Subject: Cart for rolling condenser tubes

Hello,

We retube condensers and heat exchangers in power stations. Our fitters still hold the rolling tool by hand, and its weight and kick wear them out. We want a wheeled cart with an arm that carries a powered rolling head, so that one person only has to steer it. Our crews and hire fleet need 25 a year.

We start with 19 mm tubes; other sizes from 12.7 to 38.1 mm will follow. Our expanders have 5/8 inch hexagon mandrels and weigh up to 5 kg. Now and then we hang 40 kg of other tooling on the nose. The head must give 92 N m at peak and 25 N m continuously at 500 rpm, push with 2 kN over 80 mm, lubricate the expander, and finish a tube in about 5 s.

Tubes lie 700 to 1,500 mm above the floor and up to 1.1 m out from one long side of the cart. A few rows lie at 1,700 mm; some setting up is fine for those. Floors are up to half a degree out of level. The arm must stay where it is left, must not drop if the air fails, and must not tip the cart whichever way it points. We want one emergency stop at the operator's hand and one on the cart.

On site there is 460 V three-phase, of which we can spare 3 kW continuously, and air at 6.9 bar on 3/4 NPT hoses. The halls are dusty and things drip.

Without its arm the cart must stand within 1.5 x 1.1 m. Ready to travel, it must pass a doorway 2.0 m wide and 2.25 m high. It may weigh 700 kg, and our trucks lift it on forks 100 x 35 mm.

Regards,
Retubing services

# The design

**What the tool does to the arm**

The head gives three loads: its weight, its thrust and its torque. The thrust can stay inside the head if the expander's cage bears on the same frame that pushes the mandrel. The torque acts about a horizontal axis. If every free joint of the arm turns about a vertical axis, that torque cannot move any of them, and the operator feels none of it. A head hung from a hook on a spring balancer would be simpler, but 92 N m would spin it in his hands.

So the arm has a vertical slide, then shoulder, elbow and swivel, all three with vertical axes. Only the slide works against gravity.

**Carrying the weight**

I budget 89 kg for everything that rides on the slide, 44 kg of it the head. A counterweight would double the moving mass and need changing for the 40 kg tooling. An air cylinder needs only a turn of a regulator. Until that turn, an arm relieved of 40 kg springs up with 392 N; a way to restrain it has still to be designed. The cylinder hangs inside the column and pulls a 6 mm coated rope over a pulley.

With 40 kg of tooling it must lift 129 kg, or 1,265 N. A 50 mm bore less the rope has 1,935 mm², which needs 6.5 bar; the filter regulator is set to 6.2. A 63 mm bore has 3,089 mm² and needs 4.1 bar. A sealed stop at 4.5 bar limits the pull to 1,390 N, so the air cannot lift more than about 53 kg of tooling. It doesn't guard against tipping: heavier tooling can still hang from the arm with the carriage on its lower stop.

A pilot-operated valve on the cylinder shuts when the supply fails. An air fuse shuts if the work hose comes off.

**Reach and height**

The boom is 457 mm between axes and the forearm 1,088 mm from elbow to swivel. The slide moves the tool axis from 612 to 1,682 mm, plus 55 mm down into a travel rest. That misses the 1,700 mm rows. A longer slide would raise the column for a few tubes, so I make the forearm a parallelogram, 905 mm between pins, propped by a turnbuckle. At its upper limit of 12 degrees it adds 905 x sin 12° = 188 mm and keeps the swivel upright. One turn of the barrel changes the strut by 3.5 mm.

At that limit, with 40 kg on the nose, the strut carries 89 kg x 9.81 x 0.885 m / 0.226 m = 3.4 kN, and about 3.7 kN with the bars. M12 rod ends and 12 mm pins suit that: the pins see 16 MPa of shear, and even bare M12 thread over the strut's 389 mm buckles only at 6.2 kN.

**Column, slide and hinges**

With the arm straight and 40 kg on the nose, the column sees about 1.95 kN m. A 100 x 100 x 8 tube is stressed below 30 MPa and leans about 0.2 degrees at full height. It also has room for the 70 mm cylinder. Two size 30 blocks, 150 mm apart on one rail, take about 12 kN each, against a static rating of around 50 kN. The rail's seat is milled after its pad is welded to the column, because welding pulls the tube out of straight.

Shoulder and elbow are alike: a barrel between two 8 mm lugs, with two 32006 tapered roller bearings on a 30 mm pin. The shoulder's 1.75 kN m over about 165 mm puts 10.6 kN on each bearing, against some 40 kN static.

On a floor half a degree off level the loaded arm wants to swing with 177 kg m x 9.81 x sin 0.5° = 15 N m. A phenolic shoe, pressed on the hinge sleeve by disc springs, drags with 2,500 N x 0.35 x 0.022 m = 19 N m. The friction value needs a test.

The swivel has 32005 bearings on a 25 mm shaft of 42CrMo4. Its weakest section in bending is the 19.6 mm neck above the hanger's jam nut. Tooling of 40 kg, 0.45 m ahead, gives 177 N m; with 92 N m across it that makes 199 N m, or 270 MPa. S235 would yield there; 42CrMo4, quenched and tempered, yields at about 750 MPa. Fatigue at the neck's corners is still to be calculated.

On a floor half a degree off level that tooling also wants to turn the head, with 40 kg x 9.81 x 0.45 m x sin 0.5° = 1.5 N m, and with more as the arm sags. A smaller phenolic shoe, screwed into the swivel's spool, presses on the shaft and drags with 800 N x 0.35 x 0.0125 m = 3.5 N m. The spool's 6.5 mm wall would give its M20 screw only 4 mm of thread all round, so a collar 50 mm across makes that 7.9 mm. The shoe holds the head up to 1.1 degrees of lean. Above it sits an indexing plunger. Its 8 mm pin enters the shaft when the head lies along the cart, because one person cannot push the cart and hold the head.

**Inside the head**

The spindle has a 2 kW servo and a 5:1 planetary reducer: 6.37 N m x 5 gives 31 N m after losses, 19.1 x 5 gives 92 N m if losses stay under 4%, and 3,000 rpm becomes 600. The reducer is rated at 110 N m.

The feed is a 750 W servo on a 20 x 5 ball screw: 2.39 N m x 2π / 5 mm x 0.9 = 2.7 kN, with 8 kN at peak. At 100 mm/s the screw turns at 1,200 rpm. The screw lies 110 mm above the tool, so peak thrust tips the saddle with 880 N m. Four size 15 blocks, 143 mm apart along the rails, take about 3.1 kN each.

The chuck takes the hexagon, with six balls for the pull. Past the 100 mm working stroke the tool holder pushes the chuck's sleeve back and frees the mandrel, so no hand goes inside for a tool change.

**Keeping it upright**

Ballast at the rear balances an arm that points forward, but does little when it points elsewhere. I put about 150 kg at the rear and two plates of 16 kg under the deck, amid the wheels. The 82 kg transformer, which feeds 208 V servo drives, also stands low on the deck.

**Making 25 a year**

That number does not pay for casting patterns or press tools. The cart and arm are mostly sawn tube and laser-cut S235, welded; bearing seats are bored and pin holes reamed after welding. The head's frame is milled 6061, for weight at the end of the arm. Shafts and pins are turned. The cabinet is bent DC01 sheet, with a foam gasket in the door that shuts on a raised rim, and gutters against drips.

**Cables, assembly and service**

One bundle leaves the cabinet's underside, follows boom and elbow, and hangs in a loop to plugs under the head and on the rear grip. The spindle motor moves with the feed, so its last lead is flat and rolls in a 57 mm bend; it is plugged at both ends for replacement.

Base and ballast come first, then column, carriage, boom and forearm. The cabinet goes on before the head, to keep the cart steady. The head is built on a bench and hung last. The cylinder lifts out of the column with its cap.

**Check against the brief**

- 19 mm tubes, 5/8 inch hexagon: met. Other sizes need their own adapters, not yet designed.
- 92 N m peak: not yet shown at the spindle, as 19.1 x 5 = 95.5 N m leaves under 4% for losses; the reducer's maker must confirm that, or the servo must grow. Nor is it usable with the 19 mm expander. Its mandrel is about 8.4 mm thick where the rolls begin and sees 270 MPa at 31 N m, so the controller limits torque for each tool, to 31 N m for this one, if its maker agrees.
- 25 N m at 500 rpm: met by the servo's rating, 31 N m at up to 600; its heat in the closed head is not yet worked out.
- 2 kN over 80 mm: met, 2.7 kN over 100.
- 5 s a tube: to be tested. Feeding 80 mm in and out takes 1.6 s.
- Lubricant: a timed valve doses it through the tool holder; the dose is to be tested.
- 700 to 1,500 mm: met, 612 to 1,682. The 1,700 mm rows: met with the turnbuckle, up to 1,870.
- 1.1 m beyond the side: met, 1.3 m even past the caster pedals.
- 5 kg expanders: met, of about 53 kg that the air can lift. 40 kg tooling: 4.1 bar of the 4.5 available, but the stop leaves only 1,390 N / 9.81 - 129 kg = 13 kg for the catch and errors in my budget; weigh the finished arm.
- Staying put: shoulder, elbow and swivel by calculation, to be tested. The slide isn't shown to stay: its friction must exceed the regulator's error, and I have neither figure; if it doesn't, the slide needs a brake. On a floor half a degree off level the swivel's shoe has 0.6 degrees left for the arm's own sag, 0.2 of it the column's; the head turns a little more stiffly for it.
- No tipping: not yet met, and to be tested. I estimate the centre of mass 135 mm inside the wheel line with a 5 kg expander, and about 60 mm with 46 kg. On its wheels alone the cart may carry heavy tooling only on level floors. Even there 646 kg x 9.81 x 0.06 m = 380 N m tips the cart, which a fitter leaning on the nose can reach, so no cart may go out without pull-out feet that stay within the 1.5 x 1.1 m; they cost setting-up time.
- Air failure: the valves cover it, to be tested. Nothing catches the carriage if the rope breaks; I rely on its low load. With up to 129 kg over hands and feet that is not enough: the carriage must have a drop-tested catch before a fitter works with it.
- Emergency stops: met, at the rear grip and on the cabinet.
- 3 kW: met by estimate. 2.2 kW at the tool / 0.85, plus 0.1 kW for controls, is 2.7 kW. The 0.85 is a guess, but 25 N m at 500 rpm takes only 1.3 kW at the spindle.
- 460 V, 6.9 bar, 3/4 NPT: met. The transformer is wound for 480 V, so the 208 V drives get about 199 V; compare their lowest permitted voltage before ordering.
- Dust and drips: gasket, gutters and filtered fan; to be tested.
- 1.5 x 1.1 m: met as drawn, 1.24 x 0.98 with the casters at their worst; the feet have yet to be fitted in.
- Doorway: met only with the head turned along the cart, 2.01 m high and about 1.76 m wide. The swivel's plunger holds it there.
- 700 kg: open until the feet and the catch are designed, in the 100 kg left for them. I estimate about 600 kg without them, against my budget of 576; weigh the first one.
- Forks: met, pockets 142 x 42 mm inside.

One more weak spot: with the elbow folded at low height, the forearm can be steered against the cart. It needs a stop or a guard before release.

The model does not yet have the pull-out feet, the carriage's catch, the restraint for an arm relieved of its tooling, or the forearm's stop or guard. For the feet I still have to work out how far they must reach on each side, and their jacks and locks; for the catch, what trips it when the rope goes slack, and what it grips.

design.py (build123d, millimetres) builds the pieces and their assembly, and ends with product, the parts list, where each made piece names the folder of its shop programs. Part 1 of 6:

FILE: design.py
"""Assisted tube rolling cart: an air-balanced arm that carries a servo rolling head."""
from math import cos, hypot, radians, sin, sqrt, tan

from build123d import *


X, Y, Z = Vector(1, 0, 0), Vector(0, 1, 0), Vector(0, 0, 1)
SIDES = (-1, 1)
CUT = Mode.SUBTRACT
M16_FINE, M20_FINE, M22_FINE, M24_FINE = (16, 1.5), (20, 1.5), (22, 1.5), (24, 1.5)
TIGHT, SNUG = 0.04, 0.02  # seats of pressed outer rings: P7 for tapered rollers, N7 for balls
PITCH = {3: 0.5, 4: 0.7, 5: 0.8, 6: 1, 8: 1.25, 10: 1.5, 12: 1.75}
CLEAR = {3: 3.4, 4: 4.5, 5: 5.5, 6: 6.6, 8: 9, 10: 11, 12: 13.5}
SINK = {4: 8, 5: 10, 6: 11, 8: 15}
LEAD_IN = 0.8  # chamfer at the mouth of seats and pilots

# Axes
SHOULDER_Y, SHOULDER_Z = 160, 1009
BOOM_REACH, BOOM_RISE = 457, 209
BOOM_ANGLE, ELBOW_ANGLE, PARK_ANGLE = 159, 3, 209
SWING_ANGLE, LOCK_ANGLE = 20, -115  # the boom stops clear of handle and cabinet; the elbow is locked for travel
LIFT_UP, LIFT_DOWN = 547, 578  # 1070 of working stroke, and 55 more down into the rest
PIN_X, PIN_Z, BAR_SPAN, BAR_PITCH = 85, 274, 905, 105
SWIVEL_X, TOOL_DROP = 98, 357  # from the wrist's lower pin
FEED_STROKE, LEAD, SPINDLE_RATIO = 100, 5, 5
FEED_RANGE = (-5, 114)  # buffer to buffer; at 112 the chuck is open for a change of tool

CARRIAGE = Pos(0, SHOULDER_Y, SHOULDER_Z)
BOOM = CARRIAGE * Rot(0, 0, BOOM_ANGLE)
ELBOW = BOOM * Pos(BOOM_REACH, 0, BOOM_RISE)
ARM = ELBOW * Rot(0, 0, ELBOW_ANGLE)
WRIST = ARM * Pos(PIN_X + BAR_SPAN, 0, PIN_Z)
HEAD = WRIST * Pos(SWIVEL_X, 0, -TOOL_DROP)

# Base
TUBE, TUBE_WALL, TUBE_R, ANGLE_T = 50, 4, 6, 6
FRAME_Z, RAIL_X, BASE_REAR, BASE_FRONT = 200, 505, -518, 307
RAIL_Y, RAIL_LENGTH = (BASE_REAR + BASE_FRONT) / 2, BASE_FRONT - BASE_REAR
CROSS_Y, CROSS_LENGTH = (-303, 140), 2 * RAIL_X + TUBE - 6
MID_Y, CROSS_SPAN = sum(CROSS_Y) / 2, CROSS_Y[1] - CROSS_Y[0]
POCKET_X, POCKET_W, GUSSET_T = 273, 150, 6
REST_X = round(BOOM_REACH * cos(radians(PARK_ANGLE)), 1)
REST_Y = round(SHOULDER_Y + BOOM_REACH * sin(radians(PARK_ANGLE)), 1)
STRINGER_X = (REST_X, -140, 140)
REST_POST, REST_WALL, REST_TOP, REST_CUP, REST_R = 25, 3, 607, (60, 50, 30), 4
REST_BORE, REST_FUNNEL, REST_LOCK = 17.5, 24, 10.5  # socket, its mouth, and the plunger's axis under the cup's top
REST_PIN, REST_THREAD = 6, 19  # the plunger's pin, which strokes its own diameter
DECK_X, DECK_Y, DECK_T = (-170, 478), (-312, 160), 12
DECK_Z = FRAME_Z + DECK_T
CASTER_Y, PAD, PAD_T = (-435, 255), (100, 115), 8
PAD_HOLES = [(x * 38, y * 45, 0) for x in SIDES for y in SIDES]
WHEEL_D, WHEEL_W, TRAIL, CASTER_TOP = 160, 50, 45, FRAME_Z - PAD_T
CASTERS = [(x * RAIL_X, y) for x in SIDES for y in CASTER_Y]
BALLAST, BALLAST_Y, BALLAST_COUNT = (1050, 192, 20), -417, 4
BALLAST_BOLTS = [(x * RAIL_X, -353) for x in SIDES]
LOW_BALLAST, LOW_BALLAST_Y = (900, 135, 25), -398  # between the side rails
LOW_BALLAST_BOLTS = [(x * 300, LOW_BALLAST_Y) for x in SIDES]
DECK_BALLAST, DECK_BALLAST_COUNT = (220, 380, 25), 2  # amid the wheels, it holds the cart whichever way the arm points
DECK_BALLAST_BOLTS = [(x * 60, MID_Y + y * 135) for x in SIDES for y in SIDES]
BALLAST_SLEEVE, CLEVIS_SLEEVE, STRUT_SPACER = (14, 18), (10, 14), (12, 20)  # bore and outside
COVER_W, COVER_D, COVER_TOP, SHEET = 1066, 206, 345, 2
COVER_SCREWS, COVER_SCREW_Z = (-420, -140, 140, 420), 217
HANDLE_Y, HANDLE_Z, PIPE_D, PIPE_WALL = (-257, 168), 1010, 33.7, 3.2  # 1 inch pipe
SOCKET_D, SOCKET_WALL, SOCKET_H, SOCKET_BOLT_Z, ELBOW_SEAT = 42.4, 4, 60, 30, 20
TRANSFORMER, TRANSFORMER_AT = (293, 360, 433), (331, -75)
TRANSFORMER_FEET = [(x * 110, y * 198) for x in SIDES for y in SIDES]
BUMPER_H, INLET_AT, DECK_EARTH = 10, (-145, 60), (90, -262)

# Column
COLUMN, COLUMN_WALL, COLUMN_R, COLUMN_TOP = 100, 8, 16, 1842  # stock tube, with corners of two walls' radius
FOOT, FOOT_T, PLATE = 240, 20, 12
FOOT_Z = DECK_Z + FOOT_T
FOOT_BOLTS = [(x * 95, y * 95) for x in (-1, 0, 1) for y in (-1, 0, 1) if x or y]
GUIDE_Z, GUIDE_LENGTH, GUIDE_PITCH = 420, 1380, 80
GUIDE_SCREWS = [50 + GUIDE_PITCH * k for k in range(17)]
GUIDE_OVERHANG, GUIDE_RUN_OUT = 40, 60  # the blocks' middles stay over the pad; its shoulders stop short of its ends, so that one set-up mills the whole seat
GUIDE_PAD, GUIDE_SLOT = (40, 8, GUIDE_LENGTH - 2 * GUIDE_OVERHANG), (28.12, 3)  # the size 30 rail lies between two milled shoulders
GUIDE_Y = COLUMN / 2 + GUIDE_PAD[1] - GUIDE_SLOT[1]
CAP_Z, HOOD_DEPTH, HOOD_TOP, HOOD_WALL, HOOD_R = COLUMN_TOP + PLATE, 180, 2010, 3, 5
HOOD_Y = (HOOD_DEPTH - COLUMN) / 2
CHEEK_X, HOOD_SCREW_Z, RELIEF_AT = 35, (62, 126), (13, 18)
CAP_POST, CAP_POST_X, CAP_SCREW_DROP = (12, 10, 25), 24, 10  # the posts stand on the tube's flats, clear of inside corners up to R12
CAP_POSTS = [(x * CAP_POST_X, y * (COLUMN / 2 - COLUMN_WALL - CAP_POST[1] / 2 - 0.03)) for y in SIDES for x in SIDES]
PULLEY_R, PULLEY_Z, PULLEY_W, ROPE_D = 60, 76, 30, 6
CYLINDER_LENGTH, PISTON_DROP = 1260, 650
CYLINDER_SCREWS = [(x * 22, y * 12) for x in SIDES for y in SIDES]
CYLINDER_PORT, PORT_H, PORT_BOSS, PORT_BORE, ROPE_SLOT = -24, 16, 22, 10, 18
RELIEF_PORT_Z, WORK_PORT_Z, PILOT_PORT_Z, WORK_PORT_Y, VALVE_R = 12, 36, 58, -40, 13  # of the holding valve, over the cap
BUFFER_X, BUFFER_Y, BUFFER_H = 28, 102, 15
STOP_ANGLE, STOP_T, STOP_W, STOP_SCREWS = 80, 12, 40, (30, 62)
BRACKET_TOPS, BRACKET_REACH, BRACKET_DROP, BRACKET_TIP = (1097, 1910), 360, 195, 35
STRUT_Z, STRUT_BOLT_Y, STRUT_END_Y = (1068, 1831), (-170, -70), -520
STRUT_FROM, STRUT_LENGTH, STRUT_DEPTH, STRUT_WALL = -550, 600, 21, 2.5  # strut channel 41 x 21
HOIST_AT, BRACKET_CLAMP, BRACKET_HOLES = (-225, -22), (10, -63), [(-260, -29), (-110, -15)]

# Carriage, in the shoulder's frame
BLOCK_H, BLOCK_Z, BLOCK_HOLES = 42, (41, 191), 20  # size 30 guide blocks
BLOCK_SLOT = (60.15, 2)  # the blocks lie between two milled shoulders
SLED_T, SLED_W, SLED_Z, SLED_SINK = 15, 74, (-11, 271), 6.5
SLED_Y = GUIDE_Y + BLOCK_H - BLOCK_SLOT[1] + SLED_T - SHOULDER_Y
SLED_SCREWS = [(x * BLOCK_HOLES, SLED_Y, z + k * BLOCK_HOLES) for z in BLOCK_Z for k in SIDES for x in SIDES]
ROPE_Y = 2 * PULLEY_R - SHOULDER_Y
ANCHOR_Z, ANCHOR = 220, (SLED_W, 22, 20)
SWING_STOP_Z, SWING_STOP_H, SWING_STOP_END = 90, 80, 100
SWING_PAD, SWING_PAD_Z, SWING_ROOT = (45, 80), 124, 10  # where the boom meets the swing stop, and where that leaves the carriage plate

# Hinges of shoulder and elbow: 32006 tapered roller bearings
BARREL_D, BARREL_H, BARREL_WALL = 65, 182, 8
CUP_D, CUP_SEAT, HINGE_PIN_D = 55, 20, 30
LUG_T, LUG_GAP = 8, 3
PRELOAD_SHIM, HINGE_SHIM = 0.5, 1.5  # both are peeled to suit: the first to 0.03 of preload, the second to fill the fork
LUG_Z = (-LUG_GAP - LUG_T, BARREL_H + LUG_GAP + HINGE_SHIM)
PIN_HEAD_Z, PIN_TAIL = LUG_Z[1] + LUG_T, (-56, -31)  # the tail drops into the rest, whose plunger enters its neck
HINGE_PIN = [(0, PIN_TAIL[0]), (5.5, PIN_TAIL[0]), (8.5, -53), (8.5, -47), (5.5, -47), (5.5, -40), (8.5, -40), (8.5, PIN_TAIL[1]), (10, -29.5), (10, -13), (8.8, -13), (8.8, -10),
             (14, -10), (14.99, -9), (14.99, PIN_HEAD_Z), (19, PIN_HEAD_Z), (19, PIN_HEAD_Z + 5), (18, PIN_HEAD_Z + 6), (0, PIN_HEAD_Z + 6)]
HINGE_THREAD, HINGE_FLATS, HINGE_FLATS_Z = (PIN_TAIL[1], -13), 32, PIN_HEAD_Z + 1
HINGE_SLEEVE = (30.05, 44)  # bore and outside; it runs true on the pin
DRAG_SCREW, DRAG_BORE, DRAG_FLATS = (24, 41.5, 45), 18.5, 17  # its mouth, its thread's end and its top, from the hinge's axis
DRAG_SHOE, DRAG_SPRING = 31, (9.2, 18, 8.4)  # the shoe's back; the disc springs press it with 2.5 kN, for a drag of 19 N m
LOCK_Z, LOCK_PIN, LOCK_BLOCK, LOCK_HOLE = 169, 12, (14, 28, 22), (12.5, 10)  # the elbow's plunger, which strokes its pin's diameter, and the block that it enters, above the boom's weld
BOOM_W, BOOM_H, BOOM_WALL, BOOM_R, BOOM_SLOPE, BOOM_START = 50, 130, 6, 9, 26, 80
BOOM_SETBACK = round(sqrt((BARREL_D / 2) ** 2 - (BOOM_W / 2 - BOOM_WALL) ** 2), 1)
BOOM_TUBE = BOOM * Pos(BOOM_REACH / 2, 0, BOOM_START + BOOM_REACH / 2 * tan(radians(BOOM_SLOPE))) * Rot(0, -BOOM_SLOPE, 0)
BOOM_VENTS = [(x * 78 - 5, z * 28) for x in SIDES for z in SIDES]
BOOM_CLAMPS, CLAMP_TURN = [(-120, -32), (175, 20)], 30  # the upper one leads the bundle over the boom, clear of the elbow's stop

# Parallelogram, in the elbow's frame
CHEEK_T, BUSH_FLANGE, LINK_PIN_D, BUSH_D, BUSH_LEAD_IN = 6, 1.5, 12, 16, 0.5
FORK = TUBE / 2 + BUSH_FLANGE + 0.35  # half the width between the side plates
FORK_OUT = FORK + CHEEK_T
POST_X, POST_Z, POST_CLAMP_Z = (48, 123), (LUG_Z[0], 403), 346
BAR_END, BAR_PINS = 20, (0, 360, 686, BAR_SPAN)
STRAP_W, STRAP_END = 38, 25
LINK_PIN = [(0, -FORK_OUT), (5.4, -FORK_OUT), (5.99, -FORK_OUT + 0.6), (5.99, FORK_OUT), (9, FORK_OUT), (9, FORK_OUT + 1.5), (6.5, FORK_OUT + 4), (0, FORK_OUT + 4)]
STRUT_FOOT, STRUT_TOP, EAR_GAP, EAR_W = (160, 46), (460, 206), 8.2, 36
EAR_OUT = EAR_GAP + CHEEK_T
STRUT_SPAN = hypot(STRUT_TOP[0] - STRUT_FOOT[0], STRUT_TOP[1] - STRUT_FOOT[1])
ROD_LENGTH, ROD_COLLAR = 159, 5  # the rod ends meet inside the barrel at the lowest setting
TURN_IN, TURN_OUT = 2100, 5000  # degrees of the barrel; the rod ends' collars stop it before the clevis nears the head's tail
BARREL_X, BARREL_FLATS = (50, 287), 22
BARREL_THREAD = ROD_LENGTH - ROD_COLLAR - TURN_OUT / 360 * PITCH[12]  # where it ends, from either eye
CLEVIS_X, CLEVIS_BOLTS = (-47, 62), (-35, 43)  # from the strut's top pin
CLEVIS_Z = PIN_Z - TUBE / 2 - CHEEK_T
CLEVIS_PIN = [(0, -19), (5.4, -19), (5.97, -18.4), (5.97, -15.7), (4.5, -15.7), (4.5, -14.4), (5.97, -14.4), (5.97, EAR_OUT), (9, EAR_OUT), (9, 17), (8, 18), (0, 18)]

# Wrist, in the frame of its lower pin: 32005 tapered roller bearings
WRIST_X, WRIST_Z, WRIST_W, WRIST_NOTCH = (-13, 31), (-64, 129), 80, 14
WRIST_BOLTS = [(WRIST_X[1] + PLATE, y * 28, z) for z in (-30, 66) for y in SIDES]
YOKE_T, YOKE_R, SPOOL_Z, SPOOL_H = 6, 8, -60, 176
SPOOL_END, SPOOL_WAIST, SPOOL_BORE, SWIVEL_CUP_D, SWIVEL_SEAT = 64, 43, 30, 47, 13
SWIVEL_STOP, SWIVEL_STOP_Y, STOP_PIN_D, STOP_PIN_Z, STOP_PIN_X = (12, 10, 12), 31, 10, -72, (-35, 10)
STOP_PIN_SEAT = STOP_PIN_D - 0.03
SWIVEL_SHAFT = [(0, -163), (9.8, -163), (11, -161.8), (11, -126), (9.8, -126), (9.8, -123), (14, -123), (15, -122), (15, -62), (12.49, -62), (12.49, 120), (11.5, 121),
                (8.8, 121), (8.8, 124), (10, 124), (10, 142.8), (8.8, 144), (0, 144)]
SWIVEL_THREADS, SWIVEL_FLATS, SWIVEL_FLATS_Z = ((-163, -126), (124, 144)), 24, -105
DOG_Z, DOG_SLOT, DOG_FLOOR, DOG_SLOT_END = -152, 6, 8.5, -146  # a dog point in this slot clocks the shaft in the hanger
SWIVEL_CAP = [(12.6, 0), (17, 0), (17, 5), (27, 5), (27, 6), (25, 8), (12.6, 8)]
SWIVEL_TAPS = (-30, 30)  # heights of the drag screw and the plunger, from the spool's middle
SWIVEL_COLLAR = (50, 32)  # diameter and height; it thickens the spool for the drag screw's thread
SWIVEL_DRAG, SWIVEL_DRAG_BORE, SWIVEL_DRUM = (14, 32, 37), 14.4, 24.98  # the screw's mouth, its thread's end and its top, from the swivel's axis; the shoe bears on the shaft
SWIVEL_SHOE, SWIVEL_SPRING = 18.5, (7.2, 14, 5.25)  # the shoe's back; the disc springs press it with 800 N, for a drag of 3.5 N m
SWIVEL_LOCK, SWIVEL_PIN, SWIVEL_BODY, SWIVEL_HOLE = -88, 8, (8.5, 24), (8.4, 5.5)  # the head is locked along the cart for travel; the plunger's thread and top; the hole's diameter, and its floor from the axis

# Head: x along the tool, from the swivel axis; z from the tool axis
HEAD_W, HEAD_TOP, HEAD_BOTTOM, SPINE_T, BELLY_T = 120, 157, -59, 20, 6
HEAD_REAR, HEAD_FRONT, BROW_X, TAIL_X, TAIL_Z = -375, 334, 302, -580, 64
SPINE_Z, FLOOR_Z, REAR_X = HEAD_TOP - SPINE_T, HEAD_BOTTOM + BELLY_T, HEAD_REAR + PLATE
NOSE_BACK, NOSE_X = 282, 292
TONGUE_X, TONGUE_W, TONGUE_Z = 236, 36, 93  # the nose reaches back under the spine, to carry the moment of the feed's thrust
TONGUE_SCREWS = [(x, y * 9) for x in (258, 276) for y in SIDES]
NOSE = [(HEAD_FRONT, FLOOR_Z), (HEAD_FRONT, 55), (BROW_X, 113), (BROW_X, SPINE_Z), (TONGUE_X, SPINE_Z), (TONGUE_X, TONGUE_Z), (NOSE_BACK, TONGUE_Z),
        (NOSE_BACK, 80), (314, 42), (314, FLOOR_Z)]
BEAM_X, BEAM_W, BEAM_H, BEAM_SCREWS = (-86, 304), 50, 32, (-74, 63, 177, 289)
HANGER, HANGER_Z, HANGER_BOSS_Z, HANGER_EAR, JACK_X = (130, 72, 15), 202, 192, 36, 47
HANGER_PIN_Z = HEAD_TOP + BEAM_H / 2
SCREW_Z, MINI_Y, MINI_FROM, MINI_LENGTH = 110, 41, -60, 340
MINI_SCREWS = [20 + 60 * k for k in range(6)]
RAIL_LAND = ((MINI_FROM, 230), MINI_Y - 15 / 2, 2)  # both rails are pushed against this land of the spine
BLOCK_LAND = ((-23, MINI_Y - 34 / 2), 3)  # the saddle's land is pushed against the left blocks; the right ones follow
SADDLE_X, SADDLE_W, SADDLE_Z, SADDLE_MID = (-47, 158), 116, (84, 109), 60
MINI_BLOCKS = [(x, y * MINI_Y) for y in SIDES for x in (-16, 127)]
SADDLE_SCREWS = [(x + i * 13, y + k * 13, SADDLE_Z[0]) for x, y in MINI_BLOCKS for i in SIDES for k in SIDES]
CHANNEL_W, SUPPORT_D, SUPPORT_ROOM, SUPPORT_FLOAT = 38, 28.02, 22, 2  # the 6001 bearing floats so far each way
SUPPORT_X = TONGUE_X + SUPPORT_FLOAT
NUT_D, NUT_SCREWS = 36, [(SADDLE_X[0], y * 16.6, SCREW_Z + z * 16.6) for y in SIDES for z in SIDES]  # ball nut 20 x 5
HOUSING_X, HOUSING_HALF, HOUSING_BORE, HOUSING_ROOM, HOUSING_SEAT = (15, 105), 47, 72, 62, 68  # 7207 bearings
HOUSING_SCREWS = [(SADDLE_MID + x * 25, y * 36) for x in SIDES for y in SIDES]
DOWEL_SLIP = 6.03  # the dowels are pressed into one piece and slide into the other
HOUSING_DOWELS = [(SADDLE_MID, y * 36) for y in SIDES]
REDUCER_PILOT, REDUCER_SCREWS = 80, [(y * 35.4, z * 35.4) for y in SIDES for z in SIDES]  # reducer flange, circle 100
REDUCER_REAR, MOTOR_REAR, MOTOR_SCREWS = -95, -292, [(y * 40.7, z * 40.7) for y in SIDES for z in SIDES]  # servo flange 100
BELLY_SOCKETS = {"power": (23, -224, 45), "feed": (17, -275, -46), "signal": (12, -338, -2), "lubricant": (12, -338, -28)}  # thread, x, y
SOCKET_NUT, MOTOR_SOCKET, REAR_PLUG_AT = 3, (-262, 64), (40, -5)
FLAT_LEAD, LEAD_OUTLET, LEAD_BEND_X = (22, 4.5), 14, -298  # the spindle motor's flat lead rolls on the belly plate in a bend of 12 thicknesses' radius
PLUG_Z = HEAD_BOTTOM - SOCKET_NUT - 1
CAP_SPIGOT, CAP_GAP = 3.5, 0.5  # the bearing caps clamp the outer rings, and their flanges stand clear
SPINDLE_CAP_SCREWS = [(40, 0), (0, 40), (-40, 0), (0, -40)]
SPINDLE_SEAT, SLEEVE_SEAT, SLEEVE_BORE = (35.01, 68.5, 102), (27.96, 162, 209), (28.06, 12, 26.05)  # ground: diameter, from, to
HEX_AF, HEX_FROM, THRUST_FLOOR, CHUCK_MOUTH = 16, 179, 174, 21  # takes the mandrel's 5/8 inch hexagon; the mandrel's tail thrusts on the floor
RING_X, RING_GROOVE, RING_WIRE, CHUCK_CONE = 206, 26, 2, 30  # DIN 7993 A 28; the cones' angle to the axis
SPINDLE = [(10.5, 24), (15, 24), (16, 25), (16, 56), (17.5, 57.5), (17.5, 65), (16.3, 65), (16.3, 68.5), *[(SPINDLE_SEAT[0] / 2, x) for x in SPINDLE_SEAT[1:]], (21, 102), (21, 115), (20, 116),
           (18, 116), (18, SLEEVE_SEAT[1]), (SLEEVE_SEAT[0] / 2, SLEEVE_SEAT[1]), (SLEEVE_SEAT[0] / 2, SLEEVE_SEAT[2] - 0.5), (13.5, SLEEVE_SEAT[2]), (CHUCK_MOUTH / 2, SLEEVE_SEAT[2]),
           (HEX_AF / 2, SLEEVE_SEAT[2] - (CHUCK_MOUTH - HEX_AF) / 2 / tan(radians(CHUCK_CONE))), (HEX_AF / 2, THRUST_FLOOR), (0, THRUST_FLOOR), (0, 56), (10, 56), (10, 24.5)]
SPINDLE_THREAD, SPINDLE_COLLAR = (56, 65), (102, 116)
SPINDLE_CAP = [(27.5, -CAP_SPIGOT), (35.5, -CAP_SPIGOT), (35.98, 0.5 - CAP_SPIGOT), (35.98, 0), (44, 0), (44, 7.5), (43.5, 8), (28, 8), (27.5, 7.5)]
KEY_W, KEY_FLOOR, KEY_END = 6, 8, 54
BALL_D, BALL_X, BALL_R, BALL_HOLE, BALL_FLOOR, BALL_LIP = 8, 199.5, 10.02, 8.1, 8.7, 7.5  # one ball on each flat
BALL_WAYS = [Vector(0, cos(radians(a)), sin(radians(a))) for a in range(30, 360, 60)]
SLEEVE_RELIEF, SLEEVE_LENGTH = 33, 48
SLEEVE = [(SLEEVE_RELIEF / 2, 0), (18.5, 0), (19, 0.5), (19, SLEEVE_LENGTH - 0.5), (18.5, SLEEVE_LENGTH), (SLEEVE_RELIEF / 2, SLEEVE_LENGTH),
          (SLEEVE_RELIEF / 2, SLEEVE_BORE[2] + (SLEEVE_RELIEF - SLEEVE_BORE[0]) / 2 / tan(radians(CHUCK_CONE))),  # the cone lifts the balls back in
          *[(SLEEVE_BORE[0] / 2, x) for x in SLEEVE_BORE[:0:-1]], (SLEEVE_RELIEF / 2, SLEEVE_BORE[1])]
SLEEVE_X, SLEEVE_PULL = 178, 16  # past the working stroke the sleeve meets the tool holder, which holds it back
SPRING_D, SPRING_WIRE, SPRING_FITTED, SPRING_FREE = 32, 1.6, 28, 44
THRUST_X, THRUST_W, THRUST_SEAT, THRUST_BORE, THRUST_ROOM = (-300, -268), 90, -275, 35, 29  # 7202 bearings
THRUST_MID = sum(THRUST_X) / 2
THRUST_CAP = [(14, -6), (25.5, -6), (26, -5.5), (26, 0), (17.48, 0), (17.48, CAP_SPIGOT - 0.5), (17, CAP_SPIGOT), (14, CAP_SPIGOT)]
THRUST_CAP_SCREWS = [(y * 15.2, z * 15.2) for y in SIDES for z in SIDES]
SPINE_SCREWS = [(NOSE_X, y * 45) for y in SIDES] + [(THRUST_MID, y * 36) for y in SIDES]
SPINE_DOWELS = [(NOSE_X, y * 30) for y in SIDES] + [(THRUST_MID, y * 24) for y in SIDES]
END_STOP_X, END_STOP_Y, END_STOP, END_STOP_SCREW = -72, 45, (20, 26, 55), 6
FEED_BUFFER_Z, FEED_BUFFER_H = 98, 10
SWITCH, SWITCH_X, SWITCH_SCREWS = 8, (-8, 32), (-5, 5)  # the saddle passes over the home switch, 2 clear; from the end stop's middle
FEED_PILOT, FEED_SCREWS = 70, [(y * 31.8, SCREW_Z + z * 31.8) for y in SIDES for z in SIDES]  # servo flange 80
REAR_SCREWS, FEED_CABLE_AT, CABLE_NOTCH = [(y * 50, SPINE_Z + 10) for y in SIDES], (-53, 90), 12
BELLY_SCREWS = [(x, y * 15) for x in (HEAD_REAR + 6, HEAD_FRONT - 10) for y in SIDES]
CABLE_POST_AT, CABLE_POST_H = (HEAD_REAR + 6, 42), 62
TAIL_SCREWS, TAIL_FLANGE_Z, TAIL_LAP = [(-348, y * 35) for y in SIDES], 50, -336
SIDE_Z, COVER_T = 145, 3  # the covers only close the sides: the nose's tongue carries the moment of the feed's thrust without them
SIDE_SCREWS = {"spine": [(146, SIDE_Z), (41, SIDE_Z), (-60, SIDE_Z)], "nose": [(308, 83), (324, 22)], "rear": [(HEAD_REAR + 6, 41), (HEAD_REAR + 6, -37)]}
GREASE_HOLES = [(-47, 87), (-100, 75)]
WINDOW_AT, WINDOW = (181, 23), (156, 24)
WINDOW_SCREWS = [(x * 84, z * 14) for x in SIDES for z in SIDES]
GRIP_X, GRIP_Y, GRIP_D, GRIP_FOOT, GRIP_ARM_T, GRIP_SEAT = (244, -178), 115, 32, 28, 24, 8
GRIP_TOP, GRIP_BOTTOM, STAY_T, STAY_AT = SIDE_Z - GRIP_ARM_T / 2, -26, 18, (324, -35)
SKIN_Y = HEAD_W / 2 + COVER_T
GRIP_TAP, WIRE_WAY, WIRE_WAY_DEPTH = 19, 18, GRIP_TOP - 5 - GRIP_BOTTOM
BUTTON_Z, NIPPLE_Z = (117, 96), 121
STATION_X, STATION_W, STATION_SINK, STATION_SPIGOT, STATION_PITCH = 68, 40, 14, 10, 24  # the emergency stop, ahead of the rear grip
STATION_SCREWS = [(GRIP_X[1] + STATION_X + k * STATION_PITCH / 2, SIDE_Z) for k in SIDES]
HOLDER_D, HOLDER_FACE, HOLDER_PILOT, ADAPTER_D = 114, 356, 60, 36
MANDREL_WAY, ADAPTER_BORE, ADAPTER_NECK, DRIVE_SLOT = 20, 11.5, 25, (4.2, 3, 10)  # the slot's width, depth and inner end
MANDREL_D, MANDREL_HEX, MANDREL_HEAD, LAND_D, LAND_END = 9.4, 15.875, 213, 9.5, 343  # the land guides the mandrel at its seal
HOLDER_SCREWS = [(y * 29.7, z * 29.7) for y in SIDES for z in SIDES]
OIL_X, OIL_Y, DRIVE_PIN_Z, O_RING_X = 345.5, -24.5, 14.5, (339.3, 351.7)
OIL_RELIEF, HOLDER_MOUTH = (37.4, 4.6, 1.5), (0.8, 1.4)  # diameter, width and ramps of the groove in which the O-ring passes the port; a 30 degree lead-in
OIL_GROOVE = [(ADAPTER_D / 2, OIL_X + OIL_RELIEF[1] / 2 + OIL_RELIEF[2]), *[(OIL_RELIEF[0] / 2, OIL_X - side * OIL_RELIEF[1] / 2) for side in SIDES], (ADAPTER_D / 2, OIL_X - OIL_RELIEF[1] / 2 - OIL_RELIEF[2])]
HOLDER = [(MANDREL_WAY / 2, 328), (29.5, 328), (29.98, 328.5), (29.98, HEAD_FRONT), (HOLDER_D / 2, HEAD_FRONT), (HOLDER_D / 2, HOLDER_FACE - 1), (HOLDER_D / 2 - 1, HOLDER_FACE),
          (ADAPTER_D / 2 + HOLDER_MOUTH[0], HOLDER_FACE), (ADAPTER_D / 2, HOLDER_FACE - HOLDER_MOUTH[1]), *OIL_GROOVE, (ADAPTER_D / 2, HEAD_FRONT), (MANDREL_WAY / 2, HEAD_FRONT)]
GLAND_X, GLAND_D, GLAND_W = 339.5, 12.6, 2.4  # groove of the O-ring on the mandrel
LATCH_PIVOT, LATCH_GUIDE, LATCH_HANDLE, LATCH_SWING, LATCH_T = 46, -30, -88, 35, 6
LATCH_PLAY, COLLAR_X = 0.25, 385
LATCH_X = HOLDER_FACE + LATCH_PLAY
DETENT_R, DETENT_ANGLE, DETENT_HOLE, DETENT_BALL = 90, -13, 3, 4.5  # a ball plunger holds the latch shut and open; from its pivot
PLUNGER_X, DETENT_X = HOLDER_FACE - 0.2, LATCH_X - sqrt(DETENT_BALL ** 2 - DETENT_HOLE ** 2) / 2

# Cabinet: x from its back, z from its underside
CABINET_AT = (COLUMN / 2 + PLATE + STRUT_DEPTH, -235, 1050)
CABINET = Pos(*CABINET_AT)
CABINET_D, CABINET_W, CABINET_H, CABINET_LIP, DOOR_X, STANDOFF = 268, 610, 800, 26, 288, 20
CABINET_BOLTS = [(y - CABINET_AT[1], z - CABINET_AT[2]) for z in STRUT_Z for y in (*STRUT_BOLT_Y, STRUT_END_Y)]
PANEL, PANEL_T, PANEL_SCREWS = (520, 700), 2.5, [(y * 240, 400 + z * 330) for y in SIDES for z in SIDES]
PANEL_X = STANDOFF + PANEL_T
UNIT_Y, UNIT_Z, UNIT_EAR = (-165, -60, 40, 180), 390, 108  # spindle drive, feed drive, filter, resistor
DIN_Z, DIN_SCREWS = (170, 640), (-222, 222)
DOOR_SCREWS, HINGE_Z = [(-CABINET_W / 2 + 15, z) for z in (150, 650)], (130, 670)
SCREEN_AT, MAIN_SWITCH_AT, RESET_AT, STOP_AT = (0, 520), (170, 230), (-170, 230), (150, 560)
RIM_X, RIM_Y, GUTTER, GASKET = 281, CABINET_W / 2 - CABINET_LIP, 25, (15, 7, 4)  # width, thickness and how far it laps the rim outward; the door's gasket shuts on a rim round the opening
FAN_AT, OUTLET_AT, FAN_HOLE, USB_AT = (113, 112), (113, 688), 125, (93, 751)
GLANDS, CONDUIT_AT, HOOK_AT = [(60, 32 - 29 * k) for k in range(6)], (47, 210), (24, -172)
GLAND_PLATE, GLAND_OPENING = ((6, 116), (-270, 260)), ((22, 100), (-140, 235))
GLAND_PLATE_SCREWS = [(x, y) for x in (14, 108) for y in range(-260, 260, 170)]
SHELL_EARTH, DOOR_EARTH = (-110, 28), (240, 60)
HOOK_D, HOOK_DROP, HOOK_R, HOOK_TIP, HOOK_THREAD = 8, 145, 37, 20, 24

# Air and lubricant
AIR = Pos(COLUMN / 2, -COLUMN / 2, 1108)
AIR_BOX, AIR_T, AIR_LIP, AIR_EAR = (93, 138, 413), 1.5, 22, 22
AIR_SCREWS = [(y, z) for y in (-14, -124) for z in (55, 210, 362)]
AIR_FIXINGS = [(-25, -12), (-25, AIR_BOX[2] + 12)]
SELECTOR_AT, BALANCE_AT, CHECK_AT, OUTLET_PORTS = (-68, 318), (-80, 184), (-55, -62), [(-58, -18), (-58, -46)]
FILTER_AT, FILTER_SCREWS = (-87, -66, 1032), [(-12, 1032 + k * 28) for k in SIDES]
OILER_AT, OILER_SCREWS = (-12, -88, 1800), [(25, 1800 + k * 15) for k in SIDES]
TUBE_CLIP_AT, REGULATOR_D = (20, 1630), 56
OIL_PANEL_X, OIL_PANEL_Z, OIL_T, SHELF_X, SHELF_Y = (-50, 172), (352, 725), 4, (-115, 125), -235
OIL_PANEL_SCREWS = [(x * 25, z) for x in SIDES for z in (400, 708)]
TANK_AT, TANK_Z, TANK_H, TANK_D, TANK_RODS = (-32, -153), 382, 186, 184, 83
TANK_LEGS = [(TANK_AT[0] + round(70 * cos(radians(a)), 1), TANK_AT[1] + round(70 * sin(radians(a)), 1)) for a in (0, 120, 240)]
FLOAT_AT = (46, 0)
MANIFOLD_AT, MANIFOLD_EARS, MANIFOLD_T, GAUGE_X, DOSING_AT = (36, 668), 62, 4.6, -41, (95, -170)
MANIFOLD_SCREWS = [(MANIFOLD_AT[0] + side * MANIFOLD_EARS, MANIFOLD_AT[1]) for side in SIDES]


# Features that the pieces share
def rod(d, start, way, length, mode=Mode.ADD):
    with Locations(Plane(origin=start, z_dir=way)):
        Cylinder(d / 2, length, align=(Align.CENTER, Align.CENTER, Align.MIN), mode=mode)


def slab(xs, ys, zs, mode=Mode.ADD):
    with Locations(tuple(sum(span) / 2 for span in (xs, ys, zs))):
        Box(*(abs(b - a) for a, b in (xs, ys, zs)), mode=mode)


def about(half, middle=0):
    return (middle - half, middle + half)


def drill(d, spots, way, depth):
    with Locations(*[Plane(origin=spot, z_dir=way) for spot in spots]):
        Cylinder(d / 2, depth, align=(Align.CENTER, Align.CENTER, Align.MIN), mode=CUT)


def tap(d, spots, way, depth):
    """A blind thread, with its core drilled three pitches deeper."""
    drill(d, spots, way, depth)
    drill(round(d - PITCH[d] + 0.01, 1), spots, way, depth + 3 * PITCH[d])


def counterbore(d, spots, way, depth, sink):
    drill(CLEAR[d], spots, way, depth)
    drill(SINK[d], spots, way, sink)


def lead_in(d, spots, way, size=LEAD_IN):
    """A 45 degree chamfer at the mouth of a bore."""
    with Locations(*[Plane(origin=spot, z_dir=way) for spot in spots]):
        Cone(d / 2 + size, d / 2, size, align=(Align.CENTER, Align.CENTER, Align.MIN), mode=CUT)


def seat(d, spot, way, depth):
    drill(d, [spot], way, depth)
    lead_in(d, [spot], way)


def outline(points, plane=Plane.XY):
    with BuildSketch(plane) as sketch:
        Polygon(*points, align=None)
    return sketch.sketch


def turned(profile, axis=Axis.Z, mode=Mode.ADD):
    """Revolves (radius, length) points about an axis."""
    revolve(outline(profile, Plane(origin=axis.position, x_dir=Y if abs(axis.direction.X) > 0.5 else X,
                                   z_dir=(Y if abs(axis.direction.X) > 0.5 else X).cross(axis.direction))), axis, mode=mode)


def hexagon(af, start, way, length, mode=Mode.ADD):
    with BuildSketch(Plane(origin=start, x_dir=Y if abs(way.X) > 0.5 else X, z_dir=way)) as sketch:
        RegularPolygon(af / 2, 6, major_radius=False)
    extrude(sketch.sketch, length, mode=mode)


def box_section(w, h, wall, r, plane=Plane.XY):
    with BuildSketch(plane) as sketch:
        RectangleRounded(w, h, r)
        RectangleRounded(w - 2 * wall, h - 2 * wall, r - wall, mode=CUT)
    return sketch.sketch


def angle_section(leg, t):
    return outline([(0, 0), (leg, 0), (leg, t), (t, t), (t, leg), (0, leg)], Plane.YZ)


def flange(start, end, out, up, t, r, leg, ears=0):
    """A square bend from the sheet's inner edge, and its straight leg; ears widen the leg at both ends."""
    start, end = Vector(start), Vector(end)
    along = (end - start).normalized()
    with BuildSketch(Plane(origin=start + up * r, x_dir=out, z_dir=out.cross(up))) as bend:
        Circle(r + t)
        Circle(r, mode=CUT)
        Rectangle(r + t, r + t, align=(Align.MIN, Align.MAX), mode=Mode.INTERSECT)
    extrude(bend.sketch, (end - start).length, dir=along)
    slab(*zip(start + (out + up) * r - along * ears, end + out * (r + t) + up * (r + leg) + along * ears))


def make_ring(bore, outside, width):
    with BuildPart() as ring:
        rod(outside, (0, 0, 0), Z, width)
        drill(bore, [(0, 0, 0)], Z, width)
    return ring.part


# Base
def make_side_rail():
    with BuildPart() as rail:
        extrude(box_section(TUBE, TUBE, TUBE_WALL, TUBE_R, Plane.XZ), RAIL_LENGTH / 2, both=True)
        drill(BALLAST_SLEEVE[1], [(0, BALLAST_BOLTS[0][1] - RAIL_Y, TUBE / 2)], -Z, TUBE)
    return rail.part


def make_cross_tube():
    with BuildPart() as tube:
        extrude(box_section(TUBE, TUBE, TUBE_WALL, TUBE_R, Plane.YZ), CROSS_LENGTH / 2, both=True)
    return tube.part


def make_rear_angle():
    with BuildPart() as angle:
        extrude(angle_section(TUBE, ANGLE_T), RAIL_X - TUBE / 2, both=True)
        drill(6, [(x, FRAME_Z + TUBE - COVER_SCREW_Z, 0) for x in COVER_SCREWS], Z, ANGLE_T)
    return angle.part


def make_stringer():
    with BuildPart() as tube:
        extrude(box_section(TUBE, TUBE, TUBE_WALL, TUBE_R, Plane.XZ), (CROSS_SPAN - TUBE) / 2, both=True)
        drill(6, [(0, 0, -TUBE / 2)], Z, TUBE_WALL)  # vent
    return tube.part


def make_fork_pocket():
    with BuildPart() as pocket:
        extrude(box_section(POCKET_W, TUBE, TUBE_WALL, TUBE_R, Plane.XZ), (CROSS_SPAN + TUBE) / 2, both=True)
    return pocket.part


def make_gusset():
    with BuildPart() as gusset:
        with BuildSketch(Plane.XZ):
            Polygon((0, -44), (4, -44), (44, -4), (44, 0), (0, 0), align=None)
        extrude(amount=GUSSET_T / 2, both=True)
    return gusset.part


def make_caster_pad():
    with BuildPart() as pad:
        with BuildSketch():
            RectangleRounded(*PAD, 6)
        extrude(amount=PAD_T)
        drill(CLEAR[8], PAD_HOLES, Z, PAD_T)
    return pad.part


def make_deck():
    with BuildPart() as deck:
        with BuildSketch():
            with Locations((sum(DECK_X) / 2, sum(DECK_Y) / 2)):
                RectangleRounded(DECK_X[1] - DECK_X[0], DECK_Y[1] - DECK_Y[0], 10)
        extrude(amount=DECK_T)
        drill(12, [(x, y, 0) for x, y in FOOT_BOLTS + DECK_BALLAST_BOLTS], Z, DECK_T)
        drill(10, [(TRANSFORMER_AT[0] + x, TRANSFORMER_AT[1] + y, 0) for x, y in TRANSFORMER_FEET] + [(*INLET_AT, 0)], Z, DECK_T)
        drill(6, [(*DECK_EARTH, 0)], Z, DECK_T)
    return deck.part


def make_ballast_sleeve():  # keeps the bolt from crushing the tube
    return make_ring(*BALLAST_SLEEVE, TUBE)


def ballast_plate(sizes, middle, bolts):
    with BuildPart() as plate:
        with BuildSketch():
            RectangleRounded(*sizes[:2], 10)
        extrude(amount=sizes[2])
        drill(14, [(x, y - middle, 0) for x, y in bolts], Z, sizes[2])
    return plate.part


def make_ballast_plate():
    return ballast_plate(BALLAST, BALLAST_Y, BALLAST_BOLTS + LOW_BALLAST_BOLTS)


def make_low_ballast_plate():
    return ballast_plate(LOW_BALLAST, LOW_BALLAST_Y, LOW_BALLAST_BOLTS)


def make_deck_ballast_plate():  # the foot screws' tips end in holes
    return ballast_plate(DECK_BALLAST, MID_Y, DECK_BALLAST_BOLTS + FOOT_BOLTS)


def make_ballast_cover():
    t = SHEET
    x, y0, y1 = COVER_W / 2 - 2 * t, t, COVER_D - 3 * t
    skirt = COVER_TOP - FRAME_Z - 2 * t
    with BuildPart() as cover:
        slab(about(x), (y0, y1), (-t, 0))
        flange((-x, y0, -t), (x, y0, -t), -Y, -Z, t, t, skirt - 1, ears=2 * t)
        flange((-x, y1, -t), (x, y1, -t), Y, -Z, t, t, skirt - TUBE, ears=2 * t)
        for side in SIDES:
            flange((side * x, y0, -t), (side * x, y1, -t), X * side, -Z, t, t, skirt - 1)
        drill(CLEAR[6], [(at, -t, COVER_SCREW_Z - COVER_TOP) for at in COVER_SCREWS], Y, t)
    return cover.part


def make_rest_post():
    with BuildPart() as post:
        extrude(box_section(REST_POST, REST_POST, REST_WALL, REST_WALL + 1), REST_TOP - REST_CUP[2] - FRAME_Z)
    return post.part


def make_rest_cup():
    length, width, height = REST_CUP
    with BuildPart() as cup:
        with BuildSketch():
            RectangleRounded(length, width, REST_R)
        extrude(amount=-height)
        drill(REST_BORE, [(0, 0, 0)], -Z, height)  # takes the tail of the elbow pin
        lead_in(REST_BORE, [(0, 0, 0)], -Z, (REST_FUNNEL - REST_BORE) / 2)
        drill(12, [(-length / 2, 0, -REST_LOCK)], X, length / 2)
    return cup.part


def make_handle_socket():
    with BuildPart() as socket:
        rod(SOCKET_D, (0, 0, 0), Z, SOCKET_H)
        drill(SOCKET_D - 2 * SOCKET_WALL, [(0, 0, 0)], Z, SOCKET_H)
        drill(CLEAR[8], [(0, -SOCKET_D / 2, SOCKET_BOLT_Z)], Y, SOCKET_D)
    return socket.part


def make_handle_post():
    with BuildPart() as post:
        add(make_ring(PIPE_D - 2 * PIPE_WALL, PIPE_D, HANDLE_Z - ELBOW_SEAT - FRAME_Z - TUBE))
        drill(CLEAR[8], [(0, -PIPE_D / 2, SOCKET_BOLT_Z)], Y, PIPE_D)
    return post.part


def make_handle_bar():
    return make_ring(PIPE_D - 2 * PIPE_WALL, PIPE_D, HANDLE_Y[1] - HANDLE_Y[0] - 2 * ELBOW_SEAT)


# Column
def make_column():
    face, stop_top = COLUMN / 2, SHOULDER_Z + SLED_Z[0] - LIFT_DOWN - BUFFER_H
    air = [(AIR.position.X + x, AIR.position.Z + z) for x, z in AIR_FIXINGS]
    with BuildPart() as column:
        extrude(box_section(COLUMN, COLUMN, COLUMN_WALL, COLUMN_R), COLUMN_TOP - FOOT_Z)
        drill(8, [(0, face, GUIDE_Z + z - FOOT_Z) for z in GUIDE_SCREWS], -Y, COLUMN_WALL)
        drill(8, [(BUFFER_X, face, stop_top - z - FOOT_Z) for z in STOP_SCREWS], -Y, COLUMN_WALL)
        drill(6, [(x, -face, z - FOOT_Z) for x, z in (*air, *OILER_SCREWS, TUBE_CLIP_AT, *OIL_PANEL_SCREWS, MANIFOLD_SCREWS[0])], Y, COLUMN_WALL)
        drill(CLEAR[6], [(x, -face, COLUMN_TOP - CAP_SCREW_DROP - FOOT_Z) for x, y in CAP_POSTS[:2]], Y, COLUMN)
        drill(6, [(-face, y, z - FOOT_Z) for y, z in FILTER_SCREWS], X, COLUMN_WALL)
    return column.part


def make_rail_pad():
    width, t, length = GUIDE_PAD
    with BuildPart() as pad:
        slab(about(width / 2), (0, t), (0, length))
        slab(about(GUIDE_SLOT[0] / 2), (t - GUIDE_SLOT[1], t), (0, length), CUT)
        for ends in ((0, GUIDE_RUN_OUT), (length - GUIDE_RUN_OUT, length)):
            slab(about(width / 2), (t - GUIDE_SLOT[1], t), ends, CUT)
        drill(8, [(0, t, z - GUIDE_OVERHANG) for z in GUIDE_SCREWS], -Y, t)
    return pad.part


def make_column_foot():
    with BuildPart() as foot:
        with BuildSketch():
            RectangleRounded(FOOT, FOOT, 15)
        extrude(amount=FOOT_T)
        drill(CLEAR[12], [(x, y, 0) for x, y in FOOT_BOLTS], Z, FOOT_T)
    return foot.part


def make_column_cap():
    with BuildPart() as cap:
        with BuildSketch():
            with Locations((0, HOOD_Y)):
                RectangleRounded(COLUMN, HOOD_DEPTH, HOOD_R)
            with Locations((0, 2 * PULLEY_R + ROPE_SLOT)):
                SlotOverall(3 * ROPE_SLOT, ROPE_SLOT, rotation=90, mode=CUT)  # the made-up rope is laid in from the front
            with Locations((0, CYLINDER_PORT / 2)):
                SlotCenterToCenter(-CYLINDER_PORT, PORT_BOSS + 2, rotation=90, mode=CUT)  # passes the cylinder's gland and port
        extrude(amount=PLATE)
        drill(CLEAR[6], [(x, y, 0) for x, y in CYLINDER_SCREWS], Z, PLATE)
        drill(8, [(side * BUFFER_X, BUFFER_Y, 0) for side in SIDES], Z, PLATE)
    return cap.part


def make_cap_post():  # tacked to the cap inside its own column; cap and cylinder lift out together
    width, t, height = CAP_POST
    with BuildPart() as post:
        slab(about(width / 2), about(t / 2), (-height, 0))
        drill(6, [(0, -t / 2, -CAP_SCREW_DROP)], Y, t)
    return post.part


def make_pulley_cheek():
    back = HOOD_WALL - COLUMN / 2
    with BuildPart() as cheek:
        with BuildSketch(Plane.YZ):
            Polygon((back, 0), (85, 0), (85, 100), (45, 142), (back, 142), align=None)
        extrude(amount=PLATE / 2, both=True)
        drill(10, [(-PLATE / 2, *RELIEF_AT)], X, PLATE)
        drill(20, [(-PLATE / 2, PULLEY_R, PULLEY_Z)], X, PLATE)
        drill(6, [(0, 85, PULLEY_Z)], -Y, 85 - PULLEY_R)
        tap(6, [(0, back, z) for z in HOOD_SCREW_Z], Y, 12)
    return cheek.part


def make_rope_pulley():
    w, rim, ring = PULLEY_W / 2, PULLEY_R + 4, (42 - SNUG) / 2  # 6004 bearings
    with BuildPart() as pulley:
        turned([(18, -3), (ring, -3), (ring, 0.5 - w), (ring + 0.5, -w), (rim - 1, -w), (rim, -w + 1), (rim, w - 1), (rim - 1, w), (ring + 0.5, w), (ring, w - 0.5), (ring, 3), (18, 3)])
        with BuildSketch(Plane.XZ):
            with Locations((PULLEY_R + ROPE_D / 2, 0)):
                SlotOverall(2 * ROPE_D, ROPE_D)  # groove for the rope
        revolve(axis=Axis.Z, mode=CUT)
    return pulley.part


def make_pulley_axle():
    end = CHEEK_X + PLATE / 2
    with BuildPart() as axle:
        turned([(0, -end), (9, -end), (9.99, -end + 1), (9.99, end - 1), (9, end), (0, end)])
    return axle.part


def make_pulley_spacer():
    return make_ring(20.2, 26, CHEEK_X - PLATE / 2 - PULLEY_W / 2)


def make_hood():
    with BuildPart() as hood:
        extrude(box_section(COLUMN, HOOD_DEPTH, HOOD_WALL, HOOD_R), HOOD_TOP - HOOD_WALL - CAP_Z)
        drill(CLEAR[6], [(side * CHEEK_X, -HOOD_DEPTH / 2, z) for side in SIDES for z in HOOD_SCREW_Z], Y, HOOD_WALL)
        drill(23, [(0, -HOOD_DEPTH / 2, WORK_PORT_Z)], Y, HOOD_WALL)
        drill(12, [(0, -HOOD_DEPTH / 2, PILOT_PORT_Z)], Y, HOOD_WALL)
        drill(14, [(-COLUMN / 2, RELIEF_AT[0] - HOOD_Y, RELIEF_AT[1])], X, HOOD_WALL)
    return hood.part


def make_hood_roof():
    with BuildPart() as roof:
        with BuildSketch():
            RectangleRounded(COLUMN, HOOD_DEPTH, HOOD_R)
        extrude(amount=HOOD_WALL)
    return roof.part


def make_lower_stop():
    with BuildPart() as stop:
        extrude(angle_section(STOP_ANGLE, STOP_T), STOP_W / 2, both=True)
        drill(CLEAR[8], [(0, y, 0) for y in STOP_SCREWS], Z, STOP_T)
        drill(8, [(0, 0, BUFFER_Y - COLUMN / 2)], Y, STOP_T)
    return stop.part


def make_cabinet_bracket():
    root, tip = COLUMN / 2 - COLUMN_R, COLUMN / 2 - BRACKET_REACH
    rows = [z - top for z, top in zip(STRUT_Z, BRACKET_TOPS)]
    with BuildPart() as bracket:
        with BuildSketch(Plane.YZ) as plate:
            Polygon((root, 0), (tip, 0), (tip, -BRACKET_TIP), (-COLUMN / 2, -BRACKET_DROP), (root, -BRACKET_DROP), align=None)
            fillet(plate.vertices(), 6)
        extrude(amount=PLATE)
        drill(CLEAR[10], [(0, y, z) for y in STRUT_BOLT_Y for z in rows], X, PLATE)
        drill(12, [(0, *HOIST_AT)], X, PLATE)
        drill(CLEAR[8], [(0, *spot) for spot in BRACKET_HOLES], X, PLATE)
        drill(6, [(0, *BRACKET_CLAMP)], X, PLATE)
    return bracket.part


# Carriage and boom
def make_carriage_plate():
    with BuildPart() as plate:
        slab(about(SLED_W / 2), (SLED_Y - SLED_T, SLED_Y), SLED_Z)
        slab(about(BLOCK_SLOT[0] / 2), (SLED_Y - SLED_T, SLED_Y - SLED_T + BLOCK_SLOT[1]), SLED_Z, CUT)
        counterbore(8, SLED_SCREWS, -Y, SLED_T, SLED_SINK)
    return plate.part


def lug(reach, root):
    with BuildPart() as piece:
        with BuildSketch():
            Circle(BARREL_D / 2)
            Polygon((0, -BARREL_D / 2), (reach, -root), (reach, root), (0, BARREL_D / 2), align=None)
        extrude(amount=LUG_T)
        seat(HINGE_PIN_D, (0, 0, LUG_T), -Z, LUG_T)
    return piece.part

def make_shoulder_lug():
    return lug(-SLED_Y, BARREL_D / 2)


def make_rope_anchor():
    with BuildPart() as anchor:
        slab(about(ANCHOR[0] / 2), (0, ANCHOR[1]), (0, ANCHOR[2]))
        drill(CLEAR[8], [(0, ROPE_Y - SLED_Y, 0)], Z, ANCHOR[2])
    return anchor.part


def park_stop_root(y):
    """Where the slanted stop meets the edge of the carriage plate, measured along the parked boom."""
    a = radians(PARK_ANGLE - 180)
    return (SLED_W / 2 + y * sin(a)) / cos(a)


def make_park_stop():
    near, far = BOOM_W / 2, BOOM_W / 2 + PLATE
    with BuildPart() as stop:
        with BuildSketch():
            Polygon((park_stop_root(near), near), (SWING_STOP_END, near), (SWING_STOP_END, far), (park_stop_root(far), far), align=None)
        extrude(amount=SWING_STOP_H / 2, both=True)
    return stop.part


def make_swing_stop():  # its notch sits on the edge of the carriage plate
    (near, far), edge, face = SWING_PAD, SLED_W / 2, -BOOM_W / 2
    pad = [tuple(Vector(x, y).rotate(Axis.Z, SWING_ANGLE))[:2] for x, y in ((far, face - PLATE), (far, face), (near, face))]
    with BuildPart() as stop:
        with BuildSketch():
            Polygon((SWING_ROOT, SLED_Y), (edge, SLED_Y), (edge, SLED_Y - PLATE), (edge + PLATE, SLED_Y - PLATE), *pad, align=None)
        extrude(amount=PLATE)
    return stop.part


def make_barrel():
    r, cup, bore = BARREL_D / 2, (CUP_D - TIGHT) / 2, BARREL_D / 2 - BARREL_WALL
    half = [(bore, CUP_SEAT), (cup, CUP_SEAT), (cup, LEAD_IN), (cup + LEAD_IN, 0), (r - 1, 0), (r, 1)]
    with BuildPart() as barrel:
        turned(half + [(r, BARREL_H - z) for r, z in reversed(half)])
        drill(M24_FINE[0], [(-r, 0, BARREL_H / 2)], X, r)  # for the drag screw
    return barrel.part


def drag_screw(d, lengths, bore, floor):  # a cup for the shoe and its springs
    (mouth, end, top), r = lengths, d / 2
    with BuildPart() as screw:
        turned([(0, mouth), (r - 1, mouth), (r, mouth + 1), (r, end), (0, end)])
        hexagon(DRAG_FLATS, (0, 0, end), Z, top - end)
        drill(bore, [(0, 0, mouth)], Z, floor - mouth)
    return screw.part


def make_drag_screw():
    return drag_screw(M24_FINE[0], DRAG_SCREW, DRAG_BORE, DRAG_SHOE + DRAG_SPRING[2])


def make_swivel_drag_screw():
    return drag_screw(M20_FINE[0], SWIVEL_DRAG, SWIVEL_DRAG_BORE, SWIVEL_SHOE + SWIVEL_SPRING[2])


def drag_shoe(bore, back, drum):
    r = bore / 2 - 0.05
    with BuildPart() as shoe:
        turned([(0, 0), (r, 0), (r, back - 0.5), (r - 0.5, back), (0, back)])
        drill(drum, [(0, -bore, 0)], Y, 2 * bore)  # hollowed to the sleeve or shaft
    return shoe.part


def make_drag_shoe():
    return drag_shoe(DRAG_BORE, DRAG_SHOE, HINGE_SLEEVE[1])


def make_swivel_drag_shoe():
    return drag_shoe(SWIVEL_DRAG_BORE, SWIVEL_SHOE, SWIVEL_DRUM)


def make_lock_block():
    depth, width, height = LOCK_BLOCK
    r = BARREL_D / 2 + depth
    with BuildPart() as block:
        with BuildSketch():
            Circle(r)
            Circle(BARREL_D / 2, mode=CUT)
            Rectangle(r + 1, width, align=(Align.MIN, Align.CENTER), mode=Mode.INTERSECT)
        extrude(amount=height / 2, both=True)
        drill(LOCK_HOLE[0], [(r, 0, 0)], -X, LOCK_HOLE[1])
    return block.part


def make_boom():
    slope = radians(BOOM_SLOPE)
    level, plumb = Vector(cos(slope), 0, -sin(slope)), Vector(sin(slope), 0, cos(slope))
    with BuildPart() as boom:
        extrude(box_section(BOOM_W, BOOM_H, BOOM_WALL, BOOM_R, Plane.YZ), BOOM_REACH, both=True)
        for side in SIDES:
            split(bisect_by=Plane(origin=level * side * (BOOM_REACH / 2 - BOOM_SETBACK), z_dir=level * -side))
            drill(BARREL_D, [X * side * BOOM_REACH / 2 / cos(slope) - plumb * BOOM_H], plumb, 2 * BOOM_H)  # coped to the barrels
        drill(6, [(x, -BOOM_W / 2, z) for x, z in BOOM_CLAMPS], Y, BOOM_WALL)
        drill(4, [(x, BOOM_W / 2, z) for x, z in BOOM_VENTS], -Y, BOOM_WALL)
    return boom.part


def make_hinge_pin():
    with BuildPart() as pin:
        turned(HINGE_PIN)
        for side in SIDES:
            slab(about(20), (side * HINGE_FLATS / 2, side * 20), (HINGE_FLATS_Z, HINGE_FLATS_Z + 10), CUT)  # spanner flats
    return pin.part
